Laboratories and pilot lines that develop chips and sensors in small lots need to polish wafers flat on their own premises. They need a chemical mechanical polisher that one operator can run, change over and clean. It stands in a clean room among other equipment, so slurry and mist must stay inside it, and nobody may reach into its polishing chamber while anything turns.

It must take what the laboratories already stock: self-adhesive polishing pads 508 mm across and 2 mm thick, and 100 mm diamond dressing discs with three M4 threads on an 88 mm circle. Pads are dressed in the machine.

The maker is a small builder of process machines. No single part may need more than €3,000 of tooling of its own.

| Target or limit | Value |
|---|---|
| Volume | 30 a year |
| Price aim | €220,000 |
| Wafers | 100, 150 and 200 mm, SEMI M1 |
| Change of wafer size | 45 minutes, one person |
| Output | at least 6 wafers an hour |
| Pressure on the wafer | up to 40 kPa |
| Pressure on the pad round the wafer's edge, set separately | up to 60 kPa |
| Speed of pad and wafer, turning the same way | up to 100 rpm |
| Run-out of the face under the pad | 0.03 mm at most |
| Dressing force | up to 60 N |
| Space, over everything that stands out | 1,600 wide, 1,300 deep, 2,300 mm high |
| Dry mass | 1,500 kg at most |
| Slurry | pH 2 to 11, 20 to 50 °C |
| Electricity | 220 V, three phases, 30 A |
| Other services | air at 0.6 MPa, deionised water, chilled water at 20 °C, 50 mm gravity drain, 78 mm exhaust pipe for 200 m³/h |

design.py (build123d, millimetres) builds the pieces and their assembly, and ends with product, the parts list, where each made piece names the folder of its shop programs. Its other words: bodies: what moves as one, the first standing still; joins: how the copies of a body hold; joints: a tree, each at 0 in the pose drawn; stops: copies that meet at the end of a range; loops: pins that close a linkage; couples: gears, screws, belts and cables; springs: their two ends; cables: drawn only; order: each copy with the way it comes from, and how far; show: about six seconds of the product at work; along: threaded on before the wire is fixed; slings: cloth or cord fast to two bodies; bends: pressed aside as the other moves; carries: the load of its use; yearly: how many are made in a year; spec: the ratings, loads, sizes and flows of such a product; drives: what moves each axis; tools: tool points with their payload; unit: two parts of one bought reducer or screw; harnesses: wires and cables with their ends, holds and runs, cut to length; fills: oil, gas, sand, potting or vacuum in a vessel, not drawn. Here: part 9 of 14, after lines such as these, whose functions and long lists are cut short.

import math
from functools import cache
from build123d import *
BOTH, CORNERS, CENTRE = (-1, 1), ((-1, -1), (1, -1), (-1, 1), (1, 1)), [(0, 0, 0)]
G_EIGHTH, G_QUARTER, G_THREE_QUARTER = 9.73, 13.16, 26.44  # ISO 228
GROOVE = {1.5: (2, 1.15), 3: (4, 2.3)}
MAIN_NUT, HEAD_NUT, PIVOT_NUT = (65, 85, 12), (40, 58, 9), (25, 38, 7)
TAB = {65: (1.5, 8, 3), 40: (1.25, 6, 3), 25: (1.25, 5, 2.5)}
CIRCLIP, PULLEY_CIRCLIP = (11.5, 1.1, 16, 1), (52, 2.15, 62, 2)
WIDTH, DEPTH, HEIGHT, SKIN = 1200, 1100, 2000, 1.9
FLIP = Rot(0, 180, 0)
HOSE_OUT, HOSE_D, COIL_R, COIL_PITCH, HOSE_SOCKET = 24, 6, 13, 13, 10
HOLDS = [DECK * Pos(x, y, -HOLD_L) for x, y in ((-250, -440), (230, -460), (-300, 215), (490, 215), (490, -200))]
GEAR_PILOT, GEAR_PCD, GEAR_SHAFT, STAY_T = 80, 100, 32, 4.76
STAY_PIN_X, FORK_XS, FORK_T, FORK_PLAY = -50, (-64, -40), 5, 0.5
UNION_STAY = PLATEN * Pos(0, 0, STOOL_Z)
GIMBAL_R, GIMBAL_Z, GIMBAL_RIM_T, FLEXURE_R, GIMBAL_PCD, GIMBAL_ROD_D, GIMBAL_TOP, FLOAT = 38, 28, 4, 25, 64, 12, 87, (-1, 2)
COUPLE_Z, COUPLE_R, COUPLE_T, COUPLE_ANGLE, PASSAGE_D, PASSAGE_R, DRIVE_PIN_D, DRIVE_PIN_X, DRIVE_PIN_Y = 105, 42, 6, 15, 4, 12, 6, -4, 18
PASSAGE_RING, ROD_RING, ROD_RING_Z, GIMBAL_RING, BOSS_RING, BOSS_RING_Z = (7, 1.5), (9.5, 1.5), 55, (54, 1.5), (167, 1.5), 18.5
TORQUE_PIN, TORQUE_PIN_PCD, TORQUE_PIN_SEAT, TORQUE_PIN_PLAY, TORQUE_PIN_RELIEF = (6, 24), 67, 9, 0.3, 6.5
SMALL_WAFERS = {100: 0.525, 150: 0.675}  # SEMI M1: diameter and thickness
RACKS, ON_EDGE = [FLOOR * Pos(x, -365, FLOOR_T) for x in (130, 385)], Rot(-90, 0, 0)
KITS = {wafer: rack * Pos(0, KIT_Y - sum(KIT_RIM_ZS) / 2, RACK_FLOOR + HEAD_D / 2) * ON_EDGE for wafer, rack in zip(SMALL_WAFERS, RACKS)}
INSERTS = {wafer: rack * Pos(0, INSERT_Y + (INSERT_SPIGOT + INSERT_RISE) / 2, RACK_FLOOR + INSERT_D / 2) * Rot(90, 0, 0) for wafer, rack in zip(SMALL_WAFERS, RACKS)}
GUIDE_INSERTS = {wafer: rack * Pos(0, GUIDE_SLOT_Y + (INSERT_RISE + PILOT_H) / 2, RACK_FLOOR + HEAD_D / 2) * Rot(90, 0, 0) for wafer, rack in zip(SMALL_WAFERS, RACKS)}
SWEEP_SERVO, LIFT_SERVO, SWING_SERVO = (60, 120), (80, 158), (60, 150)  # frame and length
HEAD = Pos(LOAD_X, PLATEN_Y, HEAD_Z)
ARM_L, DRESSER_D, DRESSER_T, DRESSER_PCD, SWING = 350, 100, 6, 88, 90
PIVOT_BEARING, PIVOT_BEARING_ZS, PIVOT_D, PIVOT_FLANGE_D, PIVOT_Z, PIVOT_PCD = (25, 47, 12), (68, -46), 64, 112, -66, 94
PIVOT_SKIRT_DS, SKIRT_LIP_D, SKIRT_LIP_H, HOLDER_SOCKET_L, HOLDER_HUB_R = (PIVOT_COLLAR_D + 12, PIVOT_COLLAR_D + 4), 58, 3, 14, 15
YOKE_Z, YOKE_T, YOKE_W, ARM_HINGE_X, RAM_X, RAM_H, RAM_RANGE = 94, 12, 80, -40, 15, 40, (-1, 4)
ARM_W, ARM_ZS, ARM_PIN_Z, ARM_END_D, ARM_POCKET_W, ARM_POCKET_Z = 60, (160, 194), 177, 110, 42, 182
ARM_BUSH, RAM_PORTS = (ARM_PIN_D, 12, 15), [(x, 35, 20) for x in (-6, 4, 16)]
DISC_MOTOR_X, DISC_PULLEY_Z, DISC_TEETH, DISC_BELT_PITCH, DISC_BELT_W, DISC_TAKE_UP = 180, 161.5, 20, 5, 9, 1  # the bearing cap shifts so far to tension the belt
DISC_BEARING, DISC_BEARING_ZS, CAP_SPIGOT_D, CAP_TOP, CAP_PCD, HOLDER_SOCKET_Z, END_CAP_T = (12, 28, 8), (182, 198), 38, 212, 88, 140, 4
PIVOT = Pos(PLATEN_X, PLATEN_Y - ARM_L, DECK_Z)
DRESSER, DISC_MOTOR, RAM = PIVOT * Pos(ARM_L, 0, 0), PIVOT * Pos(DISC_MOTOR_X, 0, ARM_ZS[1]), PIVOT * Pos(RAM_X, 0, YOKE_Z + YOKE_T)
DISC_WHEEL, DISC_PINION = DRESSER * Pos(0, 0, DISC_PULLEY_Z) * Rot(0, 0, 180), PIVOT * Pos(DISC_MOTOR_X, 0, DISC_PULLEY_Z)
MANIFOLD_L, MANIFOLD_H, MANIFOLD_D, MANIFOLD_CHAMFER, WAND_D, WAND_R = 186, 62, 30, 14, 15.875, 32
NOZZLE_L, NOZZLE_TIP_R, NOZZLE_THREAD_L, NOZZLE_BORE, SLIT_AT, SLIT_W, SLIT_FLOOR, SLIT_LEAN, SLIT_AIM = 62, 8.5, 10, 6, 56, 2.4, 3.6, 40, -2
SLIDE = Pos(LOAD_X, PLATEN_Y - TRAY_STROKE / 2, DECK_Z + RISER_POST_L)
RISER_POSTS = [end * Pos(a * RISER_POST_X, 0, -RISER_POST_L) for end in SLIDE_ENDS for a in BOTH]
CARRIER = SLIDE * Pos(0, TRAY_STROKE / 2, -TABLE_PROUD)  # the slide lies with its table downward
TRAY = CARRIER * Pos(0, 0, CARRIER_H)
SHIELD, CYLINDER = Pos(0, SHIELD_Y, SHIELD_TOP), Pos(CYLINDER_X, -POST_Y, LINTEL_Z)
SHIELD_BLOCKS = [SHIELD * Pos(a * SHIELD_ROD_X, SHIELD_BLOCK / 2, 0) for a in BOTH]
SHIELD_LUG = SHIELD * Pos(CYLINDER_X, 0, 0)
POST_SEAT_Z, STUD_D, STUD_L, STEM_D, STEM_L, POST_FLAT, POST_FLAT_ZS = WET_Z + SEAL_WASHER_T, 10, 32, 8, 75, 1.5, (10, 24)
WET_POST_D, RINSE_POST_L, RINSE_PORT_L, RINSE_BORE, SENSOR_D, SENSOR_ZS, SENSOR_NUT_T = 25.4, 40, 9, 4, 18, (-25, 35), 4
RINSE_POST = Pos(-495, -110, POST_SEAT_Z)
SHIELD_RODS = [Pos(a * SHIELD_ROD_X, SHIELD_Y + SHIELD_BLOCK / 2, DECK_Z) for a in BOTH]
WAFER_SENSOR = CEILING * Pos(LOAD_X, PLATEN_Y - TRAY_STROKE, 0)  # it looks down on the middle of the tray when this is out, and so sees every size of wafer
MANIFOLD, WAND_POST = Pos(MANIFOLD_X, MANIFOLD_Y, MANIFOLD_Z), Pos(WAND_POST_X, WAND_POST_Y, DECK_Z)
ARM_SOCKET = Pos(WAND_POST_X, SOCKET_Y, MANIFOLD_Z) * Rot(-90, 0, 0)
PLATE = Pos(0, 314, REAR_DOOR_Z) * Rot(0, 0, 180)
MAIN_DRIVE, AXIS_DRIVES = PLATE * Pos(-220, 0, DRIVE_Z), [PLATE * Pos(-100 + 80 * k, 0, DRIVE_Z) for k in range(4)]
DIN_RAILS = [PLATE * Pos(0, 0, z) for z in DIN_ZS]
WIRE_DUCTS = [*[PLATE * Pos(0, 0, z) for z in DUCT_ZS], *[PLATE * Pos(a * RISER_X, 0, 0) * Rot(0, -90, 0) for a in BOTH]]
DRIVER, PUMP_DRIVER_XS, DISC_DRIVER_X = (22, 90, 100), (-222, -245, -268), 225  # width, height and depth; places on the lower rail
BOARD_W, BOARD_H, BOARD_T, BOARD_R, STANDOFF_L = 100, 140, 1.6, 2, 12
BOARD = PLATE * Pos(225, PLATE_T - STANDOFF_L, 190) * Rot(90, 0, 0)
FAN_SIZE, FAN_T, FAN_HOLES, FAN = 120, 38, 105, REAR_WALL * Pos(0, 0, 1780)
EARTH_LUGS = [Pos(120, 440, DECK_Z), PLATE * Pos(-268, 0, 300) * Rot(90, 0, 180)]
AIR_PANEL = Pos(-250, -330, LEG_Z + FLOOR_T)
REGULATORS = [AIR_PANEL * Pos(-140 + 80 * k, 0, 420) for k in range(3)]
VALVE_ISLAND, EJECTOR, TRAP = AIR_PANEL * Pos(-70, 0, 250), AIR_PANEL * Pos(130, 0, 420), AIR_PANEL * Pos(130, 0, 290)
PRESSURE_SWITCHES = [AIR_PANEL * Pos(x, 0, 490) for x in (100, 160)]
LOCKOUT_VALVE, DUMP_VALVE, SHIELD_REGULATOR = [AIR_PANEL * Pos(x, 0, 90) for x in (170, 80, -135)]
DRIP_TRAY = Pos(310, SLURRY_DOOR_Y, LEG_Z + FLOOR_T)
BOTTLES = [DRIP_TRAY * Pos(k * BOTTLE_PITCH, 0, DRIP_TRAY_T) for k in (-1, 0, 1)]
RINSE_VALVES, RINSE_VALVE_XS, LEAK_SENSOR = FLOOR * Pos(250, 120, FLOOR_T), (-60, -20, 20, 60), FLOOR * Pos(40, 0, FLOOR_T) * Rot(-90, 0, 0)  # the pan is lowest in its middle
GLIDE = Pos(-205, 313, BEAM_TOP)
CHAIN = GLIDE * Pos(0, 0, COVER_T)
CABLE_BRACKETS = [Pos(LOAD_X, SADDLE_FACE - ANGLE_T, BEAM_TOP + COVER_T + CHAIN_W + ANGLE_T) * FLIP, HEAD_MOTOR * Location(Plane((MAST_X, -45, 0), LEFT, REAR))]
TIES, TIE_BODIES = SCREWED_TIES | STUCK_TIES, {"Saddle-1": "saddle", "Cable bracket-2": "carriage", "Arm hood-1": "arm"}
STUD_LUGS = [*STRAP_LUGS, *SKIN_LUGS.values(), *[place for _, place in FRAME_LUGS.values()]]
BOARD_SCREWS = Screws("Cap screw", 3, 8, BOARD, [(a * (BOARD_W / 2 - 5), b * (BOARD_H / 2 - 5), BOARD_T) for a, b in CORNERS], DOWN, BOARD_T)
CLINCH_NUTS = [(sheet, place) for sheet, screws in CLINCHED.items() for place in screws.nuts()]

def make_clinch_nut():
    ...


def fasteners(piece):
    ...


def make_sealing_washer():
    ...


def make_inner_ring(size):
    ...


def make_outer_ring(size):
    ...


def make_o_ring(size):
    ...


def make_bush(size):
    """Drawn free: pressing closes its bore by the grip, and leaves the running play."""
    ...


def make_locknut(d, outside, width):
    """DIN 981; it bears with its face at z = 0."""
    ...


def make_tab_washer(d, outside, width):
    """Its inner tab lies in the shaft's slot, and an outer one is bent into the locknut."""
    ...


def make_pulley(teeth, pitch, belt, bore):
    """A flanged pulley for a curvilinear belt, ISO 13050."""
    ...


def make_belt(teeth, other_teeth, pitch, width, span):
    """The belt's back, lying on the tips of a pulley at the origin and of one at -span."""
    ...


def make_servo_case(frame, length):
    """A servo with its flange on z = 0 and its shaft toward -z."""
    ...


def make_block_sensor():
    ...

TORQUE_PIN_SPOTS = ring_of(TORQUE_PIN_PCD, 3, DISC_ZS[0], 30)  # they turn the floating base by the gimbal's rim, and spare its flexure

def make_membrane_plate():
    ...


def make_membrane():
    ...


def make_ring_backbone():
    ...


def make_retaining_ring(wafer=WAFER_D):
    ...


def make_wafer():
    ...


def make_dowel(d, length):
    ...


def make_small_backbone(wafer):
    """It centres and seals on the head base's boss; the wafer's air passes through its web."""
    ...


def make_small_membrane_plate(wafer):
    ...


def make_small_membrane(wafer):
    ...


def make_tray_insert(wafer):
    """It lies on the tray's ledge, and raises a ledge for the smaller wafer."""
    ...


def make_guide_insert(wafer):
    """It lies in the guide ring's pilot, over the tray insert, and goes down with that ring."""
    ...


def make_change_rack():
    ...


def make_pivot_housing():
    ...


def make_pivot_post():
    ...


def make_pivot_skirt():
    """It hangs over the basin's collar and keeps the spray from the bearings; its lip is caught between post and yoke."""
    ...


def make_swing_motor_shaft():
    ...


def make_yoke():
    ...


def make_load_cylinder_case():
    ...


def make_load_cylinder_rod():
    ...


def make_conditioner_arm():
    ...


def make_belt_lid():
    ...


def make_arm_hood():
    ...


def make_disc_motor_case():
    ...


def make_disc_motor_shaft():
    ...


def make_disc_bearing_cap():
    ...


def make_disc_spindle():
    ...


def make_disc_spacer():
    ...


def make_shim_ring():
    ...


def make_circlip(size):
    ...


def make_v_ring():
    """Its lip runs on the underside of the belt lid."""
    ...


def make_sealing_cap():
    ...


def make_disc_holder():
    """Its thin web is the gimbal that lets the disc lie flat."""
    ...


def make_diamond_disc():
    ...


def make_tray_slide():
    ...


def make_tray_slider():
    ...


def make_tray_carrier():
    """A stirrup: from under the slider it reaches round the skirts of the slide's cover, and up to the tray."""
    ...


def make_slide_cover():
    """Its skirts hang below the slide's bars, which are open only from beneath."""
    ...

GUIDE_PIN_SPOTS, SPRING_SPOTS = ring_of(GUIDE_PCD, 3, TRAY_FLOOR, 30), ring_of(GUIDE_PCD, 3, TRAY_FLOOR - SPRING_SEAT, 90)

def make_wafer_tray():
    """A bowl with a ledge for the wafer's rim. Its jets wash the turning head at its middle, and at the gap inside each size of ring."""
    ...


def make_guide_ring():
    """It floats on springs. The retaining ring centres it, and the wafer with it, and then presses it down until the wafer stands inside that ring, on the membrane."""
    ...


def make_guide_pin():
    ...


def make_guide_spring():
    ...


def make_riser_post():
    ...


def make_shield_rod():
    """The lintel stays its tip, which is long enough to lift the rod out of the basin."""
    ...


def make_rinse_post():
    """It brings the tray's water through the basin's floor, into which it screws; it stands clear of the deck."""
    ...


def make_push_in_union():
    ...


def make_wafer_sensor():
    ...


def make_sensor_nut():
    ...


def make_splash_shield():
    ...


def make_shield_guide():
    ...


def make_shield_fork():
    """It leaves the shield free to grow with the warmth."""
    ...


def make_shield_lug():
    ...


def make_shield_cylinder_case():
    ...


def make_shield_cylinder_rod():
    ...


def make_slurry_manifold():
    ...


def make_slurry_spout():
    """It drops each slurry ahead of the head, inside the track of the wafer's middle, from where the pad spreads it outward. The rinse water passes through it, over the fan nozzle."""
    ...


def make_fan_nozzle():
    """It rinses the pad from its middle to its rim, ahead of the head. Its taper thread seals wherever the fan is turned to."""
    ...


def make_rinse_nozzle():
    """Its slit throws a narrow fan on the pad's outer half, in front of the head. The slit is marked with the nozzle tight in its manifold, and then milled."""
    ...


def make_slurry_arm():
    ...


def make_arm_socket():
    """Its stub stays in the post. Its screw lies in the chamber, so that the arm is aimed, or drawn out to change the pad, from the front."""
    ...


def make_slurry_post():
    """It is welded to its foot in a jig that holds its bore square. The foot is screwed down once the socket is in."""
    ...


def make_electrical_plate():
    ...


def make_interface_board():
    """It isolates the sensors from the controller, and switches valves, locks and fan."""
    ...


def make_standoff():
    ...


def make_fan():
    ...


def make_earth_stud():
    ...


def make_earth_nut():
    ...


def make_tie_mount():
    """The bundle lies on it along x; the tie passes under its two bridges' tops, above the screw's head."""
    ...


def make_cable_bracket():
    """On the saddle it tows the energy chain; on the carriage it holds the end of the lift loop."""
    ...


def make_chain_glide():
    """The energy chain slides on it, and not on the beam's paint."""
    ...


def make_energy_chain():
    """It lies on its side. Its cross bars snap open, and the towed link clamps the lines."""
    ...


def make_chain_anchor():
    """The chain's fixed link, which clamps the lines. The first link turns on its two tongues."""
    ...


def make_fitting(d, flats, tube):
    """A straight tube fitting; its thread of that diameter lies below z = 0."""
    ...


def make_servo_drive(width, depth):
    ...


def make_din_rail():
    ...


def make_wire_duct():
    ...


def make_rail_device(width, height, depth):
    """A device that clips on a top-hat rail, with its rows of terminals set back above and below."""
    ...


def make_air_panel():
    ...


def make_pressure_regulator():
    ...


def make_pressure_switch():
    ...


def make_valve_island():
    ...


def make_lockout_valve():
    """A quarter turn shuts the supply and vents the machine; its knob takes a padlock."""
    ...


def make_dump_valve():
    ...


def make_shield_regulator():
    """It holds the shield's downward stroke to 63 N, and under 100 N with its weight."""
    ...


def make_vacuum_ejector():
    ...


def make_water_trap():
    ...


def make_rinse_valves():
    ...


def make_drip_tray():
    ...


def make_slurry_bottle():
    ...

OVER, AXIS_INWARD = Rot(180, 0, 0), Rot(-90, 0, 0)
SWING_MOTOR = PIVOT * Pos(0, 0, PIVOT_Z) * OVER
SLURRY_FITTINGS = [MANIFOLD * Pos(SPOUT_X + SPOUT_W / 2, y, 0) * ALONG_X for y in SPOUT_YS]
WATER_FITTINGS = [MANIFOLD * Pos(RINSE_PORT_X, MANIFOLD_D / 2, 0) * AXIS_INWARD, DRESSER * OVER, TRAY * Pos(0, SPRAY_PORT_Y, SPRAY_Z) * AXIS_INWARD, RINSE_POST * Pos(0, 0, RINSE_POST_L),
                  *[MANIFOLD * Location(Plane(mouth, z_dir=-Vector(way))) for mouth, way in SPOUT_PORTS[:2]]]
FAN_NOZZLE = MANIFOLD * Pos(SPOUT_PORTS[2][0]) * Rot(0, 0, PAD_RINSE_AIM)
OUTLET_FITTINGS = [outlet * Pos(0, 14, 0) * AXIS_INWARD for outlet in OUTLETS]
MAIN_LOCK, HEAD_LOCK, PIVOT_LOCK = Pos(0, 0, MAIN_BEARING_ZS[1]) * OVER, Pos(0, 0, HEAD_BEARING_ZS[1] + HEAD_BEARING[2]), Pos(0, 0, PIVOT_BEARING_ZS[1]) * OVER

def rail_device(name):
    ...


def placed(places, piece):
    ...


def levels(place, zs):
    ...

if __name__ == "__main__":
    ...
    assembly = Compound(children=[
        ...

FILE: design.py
        HEAD * Pos(0, 0, ROD_RING_Z) * make_o_ring(ROD_RING),  # Rod O-ring-1
        HEAD * Pos(0, 0, GIMBAL_Z - GROOVE[GIMBAL_RING[1]][1] / 2) * make_o_ring(GIMBAL_RING),  # Gimbal O-ring-1
        HEAD * Pos(0, 0, BOSS_RING_Z) * make_o_ring(BOSS_RING),  # Boss O-ring-1
        *placed([HEAD * Pos(x, 0, COUPLE_Z - GROOVE[PASSAGE_RING[1]][1] / 2) for x in (0, PASSAGE_R)], make_o_ring(PASSAGE_RING)),  # Passage O-ring
        *placed([HEAD * Pos(x, y, z + TORQUE_PIN_SEAT - TORQUE_PIN[1]) for x, y, z in TORQUE_PIN_SPOTS], make_dowel(*TORQUE_PIN)),  # Torque pin
        HEAD * make_membrane_plate(),  # Membrane plate-1
        HEAD * make_membrane(),  # Membrane-1
        HEAD * make_ring_backbone(),  # Ring backbone-1
        HEAD * make_retaining_ring(),  # Retaining ring-1
        HEAD * make_wafer(),  # Wafer-1
        *placed(RACKS, make_change_rack()),  # Change rack
        KITS[100] * make_small_backbone(100),  # Ring backbone 100-1
        KITS[100] * make_retaining_ring(100),  # Retaining ring 100-1
        KITS[100] * make_small_membrane_plate(100),  # Membrane plate 100-1
        KITS[100] * make_small_membrane(100),  # Membrane 100-1
        INSERTS[100] * make_tray_insert(100),  # Tray insert 100-1
        KITS[150] * make_small_backbone(150),  # Ring backbone 150-1
        KITS[150] * make_retaining_ring(150),  # Retaining ring 150-1
        KITS[150] * make_small_membrane_plate(150),  # Membrane plate 150-1
        KITS[150] * make_small_membrane(150),  # Membrane 150-1
        INSERTS[150] * make_tray_insert(150),  # Tray insert 150-1
        GUIDE_INSERTS[100] * make_guide_insert(100),  # Guide insert 100-1
        GUIDE_INSERTS[150] * make_guide_insert(150),  # Guide insert 150-1
        PIVOT * make_pivot_housing(),  # Pivot housing-1
        PIVOT * make_pivot_post(),  # Pivot post-1
        PIVOT * make_pivot_skirt(),  # Pivot skirt-1
        *placed(levels(PIVOT, PIVOT_BEARING_ZS), make_inner_ring(PIVOT_BEARING)),  # Pivot bearing inner
        *placed(levels(PIVOT, PIVOT_BEARING_ZS), make_outer_ring(PIVOT_BEARING)),  # Pivot bearing outer
        PIVOT * PIVOT_LOCK * make_tab_washer(*PIVOT_NUT),  # Pivot tab washer-1
        PIVOT * PIVOT_LOCK * Pos(0, 0, TAB[PIVOT_NUT[0]][0]) * make_locknut(*PIVOT_NUT),  # Pivot locknut-1
        SWING_MOTOR * make_servo_case(*SWING_SERVO),  # Swing motor case-1
        PIVOT * Pos(0, 0, PIVOT_Z) * FLIP * make_swing_motor_shaft(),  # Swing motor shaft-1
        PIVOT * make_yoke(),  # Yoke-1
        RAM * make_load_cylinder_case(),  # Load cylinder case-1
        RAM * make_load_cylinder_rod(),  # Load cylinder rod-1
        PIVOT * Pos(RAM_X, -25, ARM_PIN_Z) * AXIS_INWARD * make_dowel(8, 50),  # Rod pin-1
        PIVOT * Pos(ARM_HINGE_X, -YOKE_W / 2, ARM_PIN_Z) * AXIS_INWARD * make_dowel(10, YOKE_W),  # Arm pin-1
        *placed([PIVOT * Pos(ARM_HINGE_X, b * ARM_W / 2, ARM_PIN_Z) * Rot(90 * b, 0, 0) for b in BOTH], make_bush(ARM_BUSH)),  # Arm bush
        PIVOT * make_conditioner_arm(),  # Conditioner arm-1
        PIVOT * make_belt_lid(),  # Belt lid-1
        PIVOT * make_arm_hood(),  # Arm hood-1
        DISC_MOTOR * make_disc_motor_case(),  # Disc motor case-1
        DISC_MOTOR * make_disc_motor_shaft(),  # Disc motor shaft-1
        *placed([DISC_WHEEL, DISC_PINION], make_pulley(DISC_TEETH, DISC_BELT_PITCH, DISC_BELT_W, DISC_BEARING[0])),  # Disc pulley
        DRESSER * Pos(0, 0, DISC_PULLEY_Z) * make_belt(DISC_TEETH, DISC_TEETH, DISC_BELT_PITCH, DISC_BELT_W, ARM_L - DISC_MOTOR_X),  # Disc belt-1
        DRESSER * make_disc_bearing_cap(),  # Disc bearing cap-1
        *placed(levels(DRESSER, DISC_BEARING_ZS), make_inner_ring(DISC_BEARING)),  # Disc bearing inner
        *placed(levels(DRESSER, DISC_BEARING_ZS), make_outer_ring(DISC_BEARING)),  # Disc bearing outer
        DRESSER * make_disc_spindle(),  # Disc spindle-1
        DRESSER * make_disc_spacer(),  # Disc spacer-1
        DRESSER * make_shim_ring(),  # Shim ring-1
        DRESSER * Pos(0, 0, DISC_PULLEY_Z) * make_circlip(CIRCLIP),  # Circlip-1
        DRESSER * Pos(0, 0, HOLDER_SOCKET_Z + HOLDER_SOCKET_L) * make_v_ring(),  # V-ring-1
        DRESSER * Pos(0, 0, CAP_TOP) * make_sealing_cap(),  # Sealing cap-1
        DRESSER * make_disc_holder(),  # Disc holder-1
        DRESSER * make_diamond_disc(),  # Diamond disc-1
        SLIDE * make_tray_slide(),  # Tray slide-1
        CARRIER * make_tray_slider(),  # Tray slider-1
        CARRIER * make_tray_carrier(),  # Tray carrier-1
        SLIDE * make_slide_cover(),  # Slide cover-1
        TRAY * make_wafer_tray(),  # Wafer tray-1
        TRAY * make_guide_ring(),  # Guide ring-1
        *placed([*[TRAY * Pos(p) for p in GUIDE_PIN_SPOTS], UNION_STAY * Pos(STAY_PIN_X, 0, -STAY_T) * OVER], make_guide_pin()),  # Guide pin
        *placed([TRAY * Pos(p) for p in SPRING_SPOTS], make_guide_spring()),  # Guide spring
        RINSE_POST * make_rinse_post(),  # Rinse post-1
        RINSE_POST * Pos(0, 0, -STEM_L) * make_push_in_union(),  # Push-in union-1
        *placed([RINSE_POST, *HOLDS], make_sealing_washer()),  # Post washer
        *placed(RISER_POSTS, make_riser_post()),  # Riser post
        WAFER_SENSOR * make_wafer_sensor(),  # Wafer sensor-1
        *placed(levels(WAFER_SENSOR, (SKIN, -SENSOR_NUT_T)), make_sensor_nut()),  # Sensor nut
        *placed(SHIELD_RODS, make_shield_rod()),  # Shield rod
        SHIELD * make_splash_shield(),  # Splash shield-1
        SHIELD_BLOCKS[0] * make_shield_guide(),  # Shield guide-1
        SHIELD_BLOCKS[1] * make_shield_fork(),  # Shield fork-1
        SHIELD_LUG * make_shield_lug(),  # Shield lug-1
        CYLINDER * make_shield_cylinder_case(),  # Shield cylinder case-1
        CYLINDER * make_shield_cylinder_rod(),  # Shield cylinder rod-1
        MANIFOLD * make_slurry_manifold(),  # Slurry manifold-1
        MANIFOLD * Pos(-MANIFOLD_L / 2, 0, 0) * Rot(SLIT_AIM, 0, 0) * make_rinse_nozzle(),  # Rinse nozzle-1
        MANIFOLD * make_slurry_arm(),  # Slurry arm-1
        ARM_SOCKET * make_arm_socket(),  # Arm socket-1
        MANIFOLD * make_slurry_spout(),  # Slurry spout-1
        FAN_NOZZLE * make_fan_nozzle(),  # Fan nozzle-1
        WAND_POST * make_slurry_post(),  # Slurry post-1
        PLATE * make_electrical_plate(),  # Electrical plate-1
        MAIN_DRIVE * make_servo_drive(110, 185),  # Platen drive-1
        *placed(AXIS_DRIVES, make_servo_drive(55, 160)),  # Axis drive
        *placed(DIN_RAILS, make_din_rail()),  # DIN rail
        *placed(WIRE_DUCTS, make_wire_duct()),  # Wire duct
        rail_device("Main breaker"),  # Main breaker-1
        rail_device("Contactor"),  # Contactor-1
        rail_device("Axis breaker"),  # Axis breaker-1
        rail_device("Control breaker"),  # Control breaker-1
        rail_device("Power supply"),  # Power supply-1
        rail_device("Safety relay"),  # Safety relay-1
        rail_device("Controller"),  # Controller-1
        rail_device("Terminal strip"),  # Terminal strip-1
        *placed([DIN_RAILS[1] * Pos(x, 0, 0) for x in (*PUMP_DRIVER_XS, DISC_DRIVER_X)], make_rail_device(*DRIVER)),  # Motor driver
        BOARD * make_interface_board(),  # Interface board-1
        *placed([BOARD * Pos(x, y, -STANDOFF_L) for x, y, _ in BOARD_SCREWS.points], make_standoff()),  # Standoff
        *placed([place for _, place in CLINCH_NUTS], make_clinch_nut()),  # Clinch nut
        FAN * make_fan(),  # Fan-1
        *placed([*EARTH_LUGS, *STUD_LUGS], make_earth_nut()),  # Earth nut
        *placed(STUD_LUGS, make_earth_stud()),  # Earth stud
        *placed([place for _, place in TIES.values()], make_tie_mount()),  # Tie mount
        *placed(CABLE_BRACKETS, make_cable_bracket()),  # Cable bracket
        GLIDE * make_chain_glide(),  # Chain glide-1
        CHAIN * make_chain_anchor(),  # Chain anchor-1
        CHAIN * make_energy_chain(),  # Energy chain-1
        *placed(SLURRY_FITTINGS, make_fitting(6, 10, 4)),  # Slurry fitting
        *placed(WATER_FITTINGS, make_fitting(G_EIGHTH, 14, 8)),  # Water fitting
        *placed(OUTLET_FITTINGS, make_fitting(G_QUARTER, 17, HOSE_D)),  # Outlet fitting
        RINSE_VALVES * make_rinse_valves(),  # Rinse valves-1
        LEAK_SENSOR * make_block_sensor(),  # Leak sensor-1
        AIR_PANEL * make_air_panel(),  # Air panel-1
        LOCKOUT_VALVE * make_lockout_valve(),  # Lockout valve-1
        DUMP_VALVE * make_dump_valve(),  # Dump valve-1
        SHIELD_REGULATOR * make_shield_regulator(),  # Shield regulator-1
        *placed(REGULATORS, make_pressure_regulator()),  # Pressure regulator
        *placed(PRESSURE_SWITCHES, make_pressure_switch()),  # Pressure switch
        VALVE_ISLAND * make_valve_island(),  # Valve island-1
        EJECTOR * make_vacuum_ejector(),  # Vacuum ejector-1
        TRAP * make_water_trap(),  # Water trap-1
        DRIP_TRAY * make_drip_tray(),  # Drip tray-1
        *placed(BOTTLES, make_slurry_bottle()),  # Slurry bottle
        *fasteners("Button screw M4x8"),  # Button screw M4x8
        *fasteners("Button screw M5x10"),  # Button screw M5x10
        *fasteners("Button screw M5x12"),  # Button screw M5x12
        *fasteners("Button screw M5x16"),  # Button screw M5x16
        *fasteners("Button screw M6x12"),  # Button screw M6x12
        *fasteners("Cap screw M3x8"),  # Cap screw M3x8
        *fasteners("Cap screw M3x20"),  # Cap screw M3x20
        *fasteners("Cap screw M4x8"),  # Cap screw M4x8
        *fasteners("Cap screw M4x12"),  # Cap screw M4x12
        *fasteners("Cap screw M4x40"),  # Cap screw M4x40
        *fasteners("Cap screw M5x20"),  # Cap screw M5x20
        *fasteners("Cap screw M5x25"),  # Cap screw M5x25
        *fasteners("Cap screw M6x16"),  # Cap screw M6x16
        *fasteners("Cap screw M6x20"),  # Cap screw M6x20
        *fasteners("Cap screw M6x30"),  # Cap screw M6x30
        *fasteners("Cap screw M8x30"),  # Cap screw M8x30
        *fasteners("Cap screw M10x16"),  # Cap screw M10x16
        *fasteners("Cap screw M10x35"),  # Cap screw M10x35
        *fasteners("Cap screw M12x40"),  # Cap screw M12x40
        *fasteners("Cap screw M16x50"),  # Cap screw M16x50
        *fasteners("Flat screw M3x8"),  # Flat screw M3x8
        *fasteners("Flat screw M4x16"),  # Flat screw M4x16
        *fasteners("Flat screw M4x25"),  # Flat screw M4x25
        *fasteners("Flat screw M4x30"),  # Flat screw M4x30
        *fasteners("Flat screw M5x35"),  # Flat screw M5x35
        *fasteners("Nut M4"),  # Nut M4
        *fasteners("Nut M5"),  # Nut M5
        *fasteners("Nut M8"),  # Nut M8
        *fasteners("Set screw M4x5"),  # Set screw M4x5
        *fasteners("Set screw M8x16"),  # Set screw M8x16
        *fasteners("Set screw M8x40"),  # Set screw M8x40
    ])


# ---------------------------------------------------------------- pieces

def made(material, finish, *names, **more):
    return {name: {"folder": name.lower().replace(" ", "_"), "material": material, "finish": finish, **more} for name in names}


def bought(what, finish, grams, **more):
    """A bought part, or the parts of one unit, with the mass of each."""
    return {name: {"bought": what, "finish": finish, **({"grams": g} if g else {}), **more} for name, g in grams.items()}


def every(piece, count):
    return some(piece, *range(1, count + 1))


def some(piece, *numbers):
    return [f"{piece}-{k}" for k in numbers]


def one(*pieces):
    return [f"{piece}-1" for piece in pieces]


def small(*pieces):
    """The change parts of those names."""
    return [f"{piece} {wafer}" for piece in pieces for wafer in SMALL_WAFERS]


STEEL, SHEET, STAINLESS, ACID_PROOF, ALUMINIUM = "mild steel S235", "steel DC01", "stainless steel 304", "stainless steel 316", "aluminium 6061-T6"
WHITE, GREY, BRIGHT, PALE, NATURAL, BLACK, MOTOR = "white paint", "grey paint", "stainless steel", "light grey plastic", "white plastic", "black plastic", "black paint"
PIECES = {
    **made(STEEL, GREY, "Base side rail", "Base cross rail", "Deck side rail", "Deck cross rail", "Leg", "Deck pad", "Floor pan", "Floor kerb", "Deck", "Post foot", "Post", "Switch post", "Top side rail", "Top cross rail", "Lintel",
           "Stool plate", "Stool cheek", "Stool foot", "Union stay", "Column foot", "Column", "Beam", "Beam end plate", "Rail pad", "Plate lug", "Slurry post"),
    **made(STEEL, "black paint", "Foot plate"),
    **made(STEEL, "zinc steel", "Jack block"),
    **made(STEEL, "nickel", "Saddle", "Lift plate", "Spindle shelf", "Left cheek", "Right cheek"),
    **made(SHEET, WHITE, "Front skin", "Rear skin", "Left skin", "Right skin", "Left hood", "Right hood", "Rear hood", "Roof", "Left pillar", "Right pillar", "Brow", "Apron", "Window frame", "Lock rail",
           "Panel jamb", "Slurry door rib", "Rear door rib", "Access panel", "Rear panel", "Slurry door", "Rear door", "Stop plate", "Hinge stiffener", "Panel rib"),
    **made(STEEL, WHITE, "Slurry door jamb", "Rear door jamb"),
    **made(SHEET, GREY, "Belt guard", "Guard floor", "Guard end"),
    **made("galvanised steel DX51D", "zinc steel", "Electrical plate", "Air panel"),
    **made(ALUMINIUM, WHITE, "Sill", "Side sill"),
    **made("aluminium 5052-H32", "#2b2b2b paint", "Fascia"),
    **made(ALUMINIUM, "aluminium", "Hinge packer", "End stop", "Sweep bracket", "Lift bracket", "Nut block", "Motor shelf", "Pivot housing"),
    **made(ALUMINIUM, "dark grey paint", "Yoke", "Conditioner arm", "Disc bearing cap", "Tray carrier", "Platen base", "Cooling lid", "Platen", "Shield lug"),  # a closed fluoropolymer coat, over which the sizes hold
    **made("PC", "#6e7384 clear plastic", "Left door", "Right door"),
    **made("PC", "clear", "Splash shield"),
    **made("FR4", "green plastic", "Interface board"),
    **made("PVC", NATURAL, "Side door", "Cable sleeve", "Guide ring", *small("Guide insert")),
    **made("PP", NATURAL, "Exhaust duct", "Duct flange", "Wafer tray", "Change rack", *small("Tray insert")),
    **made("PP", PALE, "Exhaust stub", "Stub flange", "Drain spigot", "Drain pipe", "Basin floor", "Basin end wall", "Basin side wall", "Platen collar", "Pivot collar", "Rinse cup", "Standpipe", "Splash ring", "Basin stub"),
    **made("acetal (POM)", NATURAL, "Gun peg", "Shield guide", "Shield fork"),
    **made("PVDF", NATURAL, "Slurry manifold", "Slurry spout", "Rinse nozzle"),
    **made("PEEK", "#c9b99a plastic", "Retaining ring", "Membrane plate", "Disc holder", *small("Retaining ring")),
    **made("silicone", "grey rubber", "Membrane", "Rolling diaphragm", "Head umbrella", *small("Membrane")),
    **made("rubber EPDM", "black rubber", "Hatch gasket"),
    **made("rubber PU", "#c8862a rubber", "Buffer"),
    **made("brass C360", "brass", "Gas outlet"),
    **made("steel C45", "nickel", "Platen housing"),
    **made(STAINLESS, BRIGHT, "Partition", "Rear flashing", "Ceiling", "Pump box face", "Pump box step", "Pump box side", "Head cover", "Head cover side", "Belt lid", "Arm hood", "Quill",
           "Front flashing", "Left liner", "Right liner", "Left baffle", "Right baffle", "Ceiling bearer", "Grease pan", "Slide cover", "Guide spring", "Grease hatch", "Cable bracket", "Chain glide"),
    **made(ACID_PROOF, BRIGHT, "Water outlet", "Head clamp", "Head housing", "Inner clamp ring", "Outer clamp ring", "Head base", "Ring backbone", "Pivot post", "Pivot skirt", "Disc spindle", "Disc spacer", "Shield rod", "Riser post", "Rinse post", "Slurry arm", "Arm socket", "Coolant tube", "Tube nipple",
           *small("Ring backbone", "Membrane plate")),
    **made("stainless steel 17-4PH", BRIGHT, "Platen spindle", "Head spindle", "Gimbal"),
    **bought("low-built heavy levelling castor, plate 95 x 95, 1000 kg", BLACK, {"Castor": 1700}),
    **bought("ribbed plug for square tube 76.2 x 6.35", BLACK, {"Tube plug": 18}, material="LDPE"),
    **bought("self-adhesive semi-closed EPDM foam strip 5 x 6, 4 kPa", "grey rubber", {"Door seal": 5}, material="foam"),
    **bought("surface hinge 60 x 40 with M5 studs", "chrome", {"Hinge leaf": 60, "Hinge wing": 50}),
    **bought("coated surface hinge 60 x 40 with M5 studs, stop at 120 degrees", "dark grey paint", {"Service hinge leaf": 60, "Service hinge wing": 50}),
    **bought("snap-in pocket pull 116 x 54 for 8 mm", PALE, {"Door pull": 30}, material="ABS"),

    **bought("snap-in pocket pull 116 x 54 for 2 mm", PALE, {"Panel pull": 30}, material="ABS"),
    **bought("loop handle 102 x 40, M4", "black paint", {"Loop handle": 62}),
    **bought("magnet catch 46 mm, 30 N", NATURAL, {"Magnet catch": 22}),
    **bought("spring clip strike plate for 8 mm panes", BRIGHT, {"Strike clip": 15}, material="stainless steel 430"),
    **bought("guard-locking interlock switch 24 V 3 W", NATURAL, {"Door lock": 480}),
    **bought("operating key for an interlock switch", BRIGHT, {"Lock key": 75}),
    **bought("coded magnet interlock switch 24 V with 18 N magnet latch and M8 socket", PALE, {"Side door switch": 110}),
    **bought("guard-locking interlock switch 24 V 3 W, 30 x 38 x 150, IP67", PALE, {"Side door lock": 350}),
    **bought("straight stainless key for a guard-locking switch", BRIGHT, {"Side lock key": 95}, material=STAINLESS),
    **bought("self-adhesive EPDM drip lip 12 x 22", "grey rubber", {"Drip lip": 35}, material="rubber EPDM"),
    **bought("coded magnet for an interlock switch", PALE, {"Side door magnet": 20}),
    **bought("coded magnet interlock switch 24 V, 88 x 25", PALE, {"Rear door switch": 70}),
    **bought("coded magnet 88 x 25 for an interlock switch", PALE, {"Rear door magnet": 50}),
    **bought("MAGNET 15x5", "nickel", {"Door magnet": 0}),
    **bought("quarter-turn latch M19 with detent, and a knob or a key insert", BLACK, {"Latch barrel": 28, "Latch knob": 30, "Key latch insert": 15}),
    **bought("latch nut M19 x 1", "zinc steel", {"Latch nut": 7}),
    **bought("offset cam 33 for a quarter-turn latch, grip 4", "zinc steel", {"Latch cam": 17}),
    **bought("offset cam 33 for a quarter-turn latch, grip 7", "zinc steel", {"Door latch cam": 16}),
    **bought("concealed-head self-clinching stud M4 x 10", BRIGHT, {"Fascia stud": 1.5}, material=STAINLESS),
    **bought("touch screen 10.4 inch 24 V 12 W with panel clips", "#3a3a3a plastic", {"Screen case": 1100}),
    **bought("touch screen 10.4 inch 24 V 12 W with panel clips", NATURAL, {"Screen glass": 160}),
    **bought("one-piece lit push button 22 mm 24 V, green", "#86c840 plastic", {"Green button": 18}),
    **bought("one-piece lit push button 22 mm 24 V, white", NATURAL, {"White button": 18}),
    **bought("one-piece lit push button 22 mm 24 V, red", "#e0484a plastic", {"Red button": 18}),
    **bought("one-piece lit push button 22 mm 24 V, yellow", "#eedc3c plastic", {"Yellow button": 18}),
    **bought("flashing buzzer 22 mm 24 V 0.5 W", "#b01c22 plastic", {"Buzzer": 22}),
    **bought("USB socket 22 mm with cover", "#3a3a3a plastic", {"Data socket": 20}),
    **bought("ring nut M22 x 1", BLACK, {"Ring nut": 2}, material="PA6"),
    **bought("guard collar for an emergency stop", PALE, {"Stop guard": 25}),
    **bought("one-piece emergency stop button 22 mm 24 V, head 40, two opening contacts", "#d8282c plastic", {"Emergency stop button": 45}),
    **bought("lockable isolator switch, 3 poles, 40 A", "red plastic", {"Isolator": 260}),
    **bought("cable gland M32 x 1.5", BLACK, {"Mains gland": 35}),
    **bought("gland nut M32 x 1.5", BLACK, {"Gland nut": 6}),
    **bought("stainless push-in elbow G1/4 for 6 mm, with gripping clip", BRIGHT, {"Water elbow": 40}),
    **bought("brass push-in elbow G1/4 for 6 mm, with gripping clip", "brass", {"Gas elbow": 42}),
    **bought("PFA recoil hose 6 x 4", PALE, {"Water hose": 105}, material="PFA"),
    **bought("nylon recoil hose 6 x 4", PALE, {"Gas hose": 55}, material="PA6"),
    **bought("wall clip for a spray gun", PALE, {"Gun clip": 25}),
    **bought("PTFE spray gun for deionised water", NATURAL, {"Water gun": 140}, material="PTFE"),
    **bought("nitrogen blow gun with hanging eye", PALE, {"Gas gun": 90}, material="PP"),
    **bought("filter regulator G1/4, 0.05 to 0.85 MPa, wall mounted", "light grey paint", {"Air set": 450}),
    **bought("PVDF angle ball valve G1/2, wall mounted", PALE, {"Water valve": 260}, material="PVDF"),
    **bought("PP capsule water filter 0.2 um, wall mounted", PALE, {"Water filter": 220}, material="PP"),
    **bought("gas filter 0.01 um, wall mounted", "light grey paint", {"Gas filter": 190}),
    **bought("angle ball valve G3/8, wall mounted", "nickel", {"Coolant valve": 310}),
    **bought("PP compression drain elbow 50 mm, with a nut, gripping clip and EPDM ring at each end", PALE, {"Drain elbow": 120}, material="PP"),
    **bought("peristaltic pump with stepper motor 24 V 25 W, 500 mL/min, with M8 socket", PALE, {"Slurry pump": 1300}),
    **bought("sealed angular contact ball bearing 7213-2RZ, 65 x 120 x 23", "steel", {"Platen bearing inner": 400, "Platen bearing outer": 600}),
    **bought("sealed angular contact ball bearing 7008-2RZ, 40 x 68 x 15", "steel", {"Head bearing inner": 75, "Head bearing outer": 115}),
    **bought("sealed stainless ball bearing 6005-2RS, 25 x 47 x 12", "steel", {"Pivot bearing inner": 30, "Pivot bearing outer": 50}),
    **bought("sealed stainless ball bearing 6001-2RS, 12 x 28 x 8", "steel", {"Disc bearing inner": 8, "Disc bearing outer": 14}),
    **bought("shaft seal 80 x 120 x 10", "black rubber", {"Platen seal": 70}, material="rubber FKM"),
    **bought("shaft seal 50 x 68 x 8", "black rubber", {"Head seal": 20}, material="rubber FKM"),
    **bought("V-ring seal VA-12", "black rubber", {"V-ring": 1}, material="rubber FKM"),
    **bought("rubber sealing cap for a bore of 28, 4 high", "grey rubber", {"Sealing cap": 3}, material="rubber EPDM"),
    **bought("stainless shim ring 12 x 17 x 0.5", BRIGHT, {"Shim ring": 0.4}, material=STAINLESS),
    **bought("stainless retaining clip DIN 471 12 x 1", BRIGHT, {"Circlip": 0.6}, material="stainless spring steel 301", flexible=True),
    **bought("retaining clip DIN 471 55 x 2", "blackened steel", {"Pulley circlip": 11}, material="spring steel", flexible=True),
    **bought("locknut KM13, M65 x 2", "steel", {"Platen locknut": 200}),
    **bought("locknut KM8, M40 x 1.5", "steel", {"Head locknut": 85}),
    **bought("stainless locknut KM5, M25 x 1.5", BRIGHT, {"Pivot locknut": 28}, material=STAINLESS),
    **bought("tab washer MB13", "steel", {"Platen tab washer": 28}),
    **bought("tab washer MB8", "steel", {"Head tab washer": 13}),
    **bought("stainless tab washer MB5", BRIGHT, {"Pivot tab washer": 6}, material=STAINLESS),
    **bought("grooved polyurethane polishing pad 508 x 2, self-adhesive", "#e6dcc0 plastic", {"Polishing pad": 320}),
    **bought("timing pulley 8M-50, 90 teeth, bore 55", "blackened steel", {"Platen pulley": 12000}),
    **bought("timing pulley 8M-50, 36 teeth, bore 32", "blackened steel", {"Motor pulley": 2600}),
    **bought("timing pulley 5M-9, 20 teeth, bore 12", "aluminium", {"Disc pulley": 28}),
    **bought("timing belt 1200-8M-50", "black rubber", {"Platen belt": 330}, material="rubber"),
    **bought("timing belt 440-5M-9", "black rubber", {"Disc belt": 16}, material="rubber"),
    **bought("parallel key DIN 6885 A 16 x 10 x 50", "steel", {"Platen key": 58}),
    **bought("parallel key DIN 6885 A 10 x 8 x 50", "steel", {"Motor key": 30}),
    **bought("servo motor 220 V 3 kW 3000 rpm with planetary gearbox 10:1", MOTOR, {"Platen motor case": 22000, "Platen motor shaft": 1100}),
    **bought("servo motor 220 V 750 W 3000 rpm with planetary gearbox 25:1", MOTOR, {"Head motor case": 5400, "Head motor shaft": 230}),
    **bought("servo motor 220 V 750 W 2.4 N m with holding brake", MOTOR, {"Lift motor case": 3400, "Lift motor shaft": 190}),
    **bought("servo motor 220 V 400 W 1.27 N m", MOTOR, {"Sweep motor case": 1300, "Sweep motor shaft": 95}),
    **bought("servo motor 220 V 100 W with strain wave gearbox 100:1", MOTOR, {"Swing motor case": 1600, "Swing motor shaft": 95}),
    **bought("brushless right-angle gear motor 24 V 60 W, 80 rpm", MOTOR, {"Disc motor case": 820, "Disc motor shaft": 55}),
    **bought("two-passage rotary union G3/4 for water, bushed for a turning supply tube", "brass", {"Water union case": 2200, "Water union rotor": 420}),
    **bought("two-passage through-bore rotary union 35 for air and vacuum, with clamp collar", "aluminium", {"Air union case": 560, "Air union rotor": 580}),
    **bought("linear guide size 25, rail 500 with two blocks", "steel", {"Sweep rail": 1600, "Sweep block": 510}),
    **bought("stainless linear guide size 20, rail 405 with two blocks", "steel", {"Lift rail": 880, "Lift block": 300}),
    **bought("ball screw 20 x 10", "steel", {"Sweep screw": 1380, "Sweep nut": 330}),
    **bought("stainless ball screw 20 x 5", "steel", {"Lift screw": 1100, "Lift nut": 330}),
    **bought("flanged fixed bearing unit 15 with locknut", "blackened steel", {"Screw support": 340, "Support sleeve": 70}),
    **bought("floating bearing block 15", "blackened steel", {"Tail support": 380}),
    **bought("bellows clamp coupling 12 to 14", "aluminium", {"Sweep coupling": 80}),
    **bought("bellows clamp coupling 12 to 19", "aluminium", {"Lift coupling": 95}),
    **bought("bellows clamp coupling 20 to 20, 80 N m", "aluminium", {"Head coupling": 380}),
    **bought("stainless low-friction compact air cylinder 40 x 5 with reed switch on an M8 socket", BRIGHT, {"Load cylinder case": 620, "Load cylinder rod": 130}),
    **bought("guided rodless air cylinder 20 x 250, magnetically coupled, with two reed switches on one M8 socket", BRIGHT, {"Tray slide": 1500, "Tray slider": 750}),
    **bought("air cylinder 40 x 120, rod 30, with pilot check valve and two reed switches on one M8 socket", "#d2d4e6 paint", {"Shield cylinder case": 750}),
    **bought("air cylinder 40 x 120, rod 30, with pilot check valve and two reed switches on one M8 socket", "chrome", {"Shield cylinder rod": 520}),
    **bought("ISO2338 6x16", BRIGHT, {"Drive pin": 0}),
    **bought("hardened stainless dowel pin 6 x 24, ISO 8734 C1", BRIGHT, {"Torque pin": 5.2}, material="stainless steel 420"),
    **bought("ISO2338 8x50", BRIGHT, {"Rod pin": 0}),
    **bought("ISO2338 10x80", BRIGHT, {"Arm pin": 0}),
    **bought("ISO2338 10x40", "steel", {"Column dowel": 0}),
    **bought("silicon wafer 200 x 0.725", "#555a66 plastic", {"Wafer": 53}, prop=True),
    **bought("diamond conditioning disc 100 x 6", "nickel", {"Diamond disc": 370}),
    **bought("laser distance sensor M18 24 V, 600 mm, stainless, IP69K", BRIGHT, {"Wafer sensor": 70}),
    **bought("optical level switch G1/8 24 V, polysulphone", PALE, {"Level switch": 5}),
    **bought("fan filter unit 500 x 230 x 160, HEPA H14, 150 m3/h, 24 V 40 W", "aluminium", {"Filter unit": 4500}),
    **bought("flat bellows way cover 324 x 14, 20 pleats, PU-coated fabric with self-adhesive end strips, left hand", "grey fabric", {"Left bellows": 180}, material="fabric"),
    **bought("flat bellows way cover 324 x 14, 20 pleats, PU-coated fabric with self-adhesive end strips, right hand", "grey fabric", {"Right bellows": 180}, material="fabric"),
    **bought("self-adhesive closed-cell EPDM foam strip 42 x 12", "grey rubber", {"Lintel seal": 50}, material="foam"),
    **bought("self-adhesive closed-cell EPDM foam strip 60 x 20", "grey rubber", {"Partition seal": 85}, material="foam"),
    **bought("self-adhesive closed-cell EPDM foam strip 20 x 6, 516 long", "grey rubber", {"Corner seal": 6}, material="foam"),
    **bought("self-adhesive closed-cell EPDM foam strip 20 x 6, 665 long", "grey rubber", {"Left ceiling seal": 8}, material="foam"),
    **bought("self-adhesive semi-closed EPDM foam strip 32 x 12, 2 kPa", "grey rubber", {"Right ceiling seal": 25}, material="foam"),
    **bought("split gel-lined sealing plug for a bore of 26, for a bundle of 10 to 15", "black rubber", {"Line seal": 6}, material="rubber EPDM"),
    **bought("plain bearing bush 12 x 14 x 25, PTFE-filled PEEK, bore H7 once pressed in", BLACK, {"Rod bush": 1.5}, material="PEEK"),
    **bought("plain bearing bush 10 x 12 x 15, PTFE-filled PEEK, bore D8 once pressed in", BLACK, {"Arm bush": 0.8}, material="PEEK"),
    **bought("stainless shoulder screw ISO 7379 6 x 10, M5", BRIGHT, {"Guide pin": 6}, material=ACID_PROOF),
    **bought("driver for a stepper or a brushless motor, 24 V 6 A, with rail clip", "dark grey plastic", {"Motor driver": 160}),
    **bought("lockable 3/2 shut-off and vent valve G1/4, with a branch port", "red plastic", {"Lockout valve": 200}),
    **bought("monitored 3/2 dump valve G1/4 with soft start, 24 V 2 W", PALE, {"Dump valve": 380}),
    **bought("preset regulator G1/8, 0.05 MPa, with through inlet and return check valve", PALE, {"Shield regulator": 180}),
    **bought("servo drive 220 V 3 kW", "dark grey plastic", {"Platen drive": 2900}),
    **bought("servo drive 220 V 750 W", "dark grey plastic", {"Axis drive": 1200}),
    **bought("top-hat rail TH35 x 7.5 x 560", "zinc steel", {"DIN rail": 200}),
    **bought("wiring duct 36 x 50 x 540", "grey plastic", {"Wire duct": 150}),
    **bought("circuit breaker with 30 mA earth-leakage trip, 3 poles, 32 A, with rail clip", PALE, {"Main breaker": 480}),
    **bought("contactor, 3 poles, 32 A, coil 24 V, with rail clip", PALE, {"Contactor": 540}),
    **bought("circuit breaker, 3 poles, 10 A, with rail clip", PALE, {"Axis breaker": 360}),
    **bought("circuit breaker, 2 poles, 6 A, with rail clip", PALE, {"Control breaker": 240}),
    **bought("power supply 220 V to 24 V 480 W, with rail clip", "aluminium", {"Power supply": 1500}),
    **bought("safety relay 24 V, with rail clip", "yellow plastic", {"Safety relay": 190}),
    **bought("programmable controller 24 V, with rail clip", "dark grey plastic", {"Controller": 650}),
    **bought("three-tier terminal blocks with plug-in bridges and rail clips, 100 ways: 5 earth, 2 feed, 10 with fuses, 83 signal", "grey plastic", {"Terminal strip": 700}),
    **bought("electronic pressure regulator 24 V 3 W", PALE, {"Pressure regulator": 350}),
    **bought("digital pressure switch -0.1 to 1 MPa, 24 V", PALE, {"Pressure switch": 60}),
    **bought("valve island, 10 solenoid valves 24 V 1 W", PALE, {"Valve island": 1400}),
    **bought("vacuum ejector with silencer", "aluminium", {"Vacuum ejector": 120}),
    **bought("vacuum water trap G1/4", PALE, {"Water trap": 240}),
    **bought("PVDF manifold with 3 solenoid diaphragm valves 24 V 5 W", NATURAL, {"Rinse valves": 1100}),
    **bought("inductive block sensor 24 V, 4 mm on all metals", "yellow plastic", {"Limit sensor": 15}),
    **bought("capacitive leak sensor 24 V", "blue plastic", {"Leak sensor": 15}),
    **bought("fan 120 x 38, 24 V 6 W, with M4 inserts", BLACK, {"Fan": 260}),
    **bought("flanged earthing weld stud M5 x 10", "copper", {"Earth stud": 2.6}, material="cold-heading steel C10C"),
    **bought("cable tie mount 28 x 16, self-adhesive, with a hole for M4", BLACK, {"Tie mount": 2}, material="PA6"),
    **bought("energy chain R75, inside 40 x 22, pitch 26, 17 links with side glide pads and two clamping end links", BLACK, {"Energy chain": 300, "Chain anchor": 35}, material="PA6-GF30"),
    **bought("nut M5 with captive toothed washer", "zinc steel", {"Earth nut": 1.5}),
    **bought("PVDF tube fitting M6 for 4 mm", NATURAL, {"Slurry fitting": 2}, material="PVDF"),
    **bought("PVDF tube fitting G1/8 for 8 mm", NATURAL, {"Water fitting": 4}, material="PVDF"),
    **bought("stainless tube fitting G1/4 for 6 mm", BRIGHT, {"Outlet fitting": 22}, material=ACID_PROOF),
    **bought("stainless sealing washer 10.5 x 40 with bonded EPDM face", BRIGHT, {"Post washer": 8}, material=ACID_PROOF),
    **bought("conical EPDM sealing sleeve 32 to 16, 23 long", "black rubber", {"Post boot": 4}, material="rubber EPDM"),
    **bought("PVDF flat fan nozzle R1/8, 80 degrees, 4 L/min at 2 bar", NATURAL, {"Fan nozzle": 2}, material="PVDF"),
    **bought("flush-head self-clinching stud M4 x 10 for stainless sheet", BRIGHT, {"Hatch stud": 1}, material="stainless steel 420"),
    **bought("PP push-in union for 8 mm, with a gripping clip at each end", NATURAL, {"Push-in union": 5}, material="PP"),
    **bought("ORING 62x3", "black rubber", {"Flange O-ring": 0}, material="rubber EPDM"),
    **bought("ORING 9.5x1.5", "black rubber", {"Rod O-ring": 0}, material="rubber FKM"),
    **bought("ORING 7x1.5", "black rubber", {"Passage O-ring": 0}, material="rubber FKM"),
    **bought("ORING 54x1.5", "black rubber", {"Gimbal O-ring": 0}, material="rubber FKM"),
    **bought("ORING 167x1.5", "black rubber", {"Boss O-ring": 0}, material="rubber FKM"),
    **bought("stainless sensor nut M18 x 1", BRIGHT, {"Sensor nut": 8}, material=STAINLESS),
    **bought("CLINCH M4", BRIGHT, {"Clinch nut": 0}),
    **bought("STANDOFF M3x12", "zinc steel", {"Standoff": 0}),
    **bought("PP drip tray 390 x 140 x 70", NATURAL, {"Drip tray": 340}, material="PP"),
    **bought("HDPE bottle 2 L", NATURAL, {"Slurry bottle": 140}, material="HDPE"),
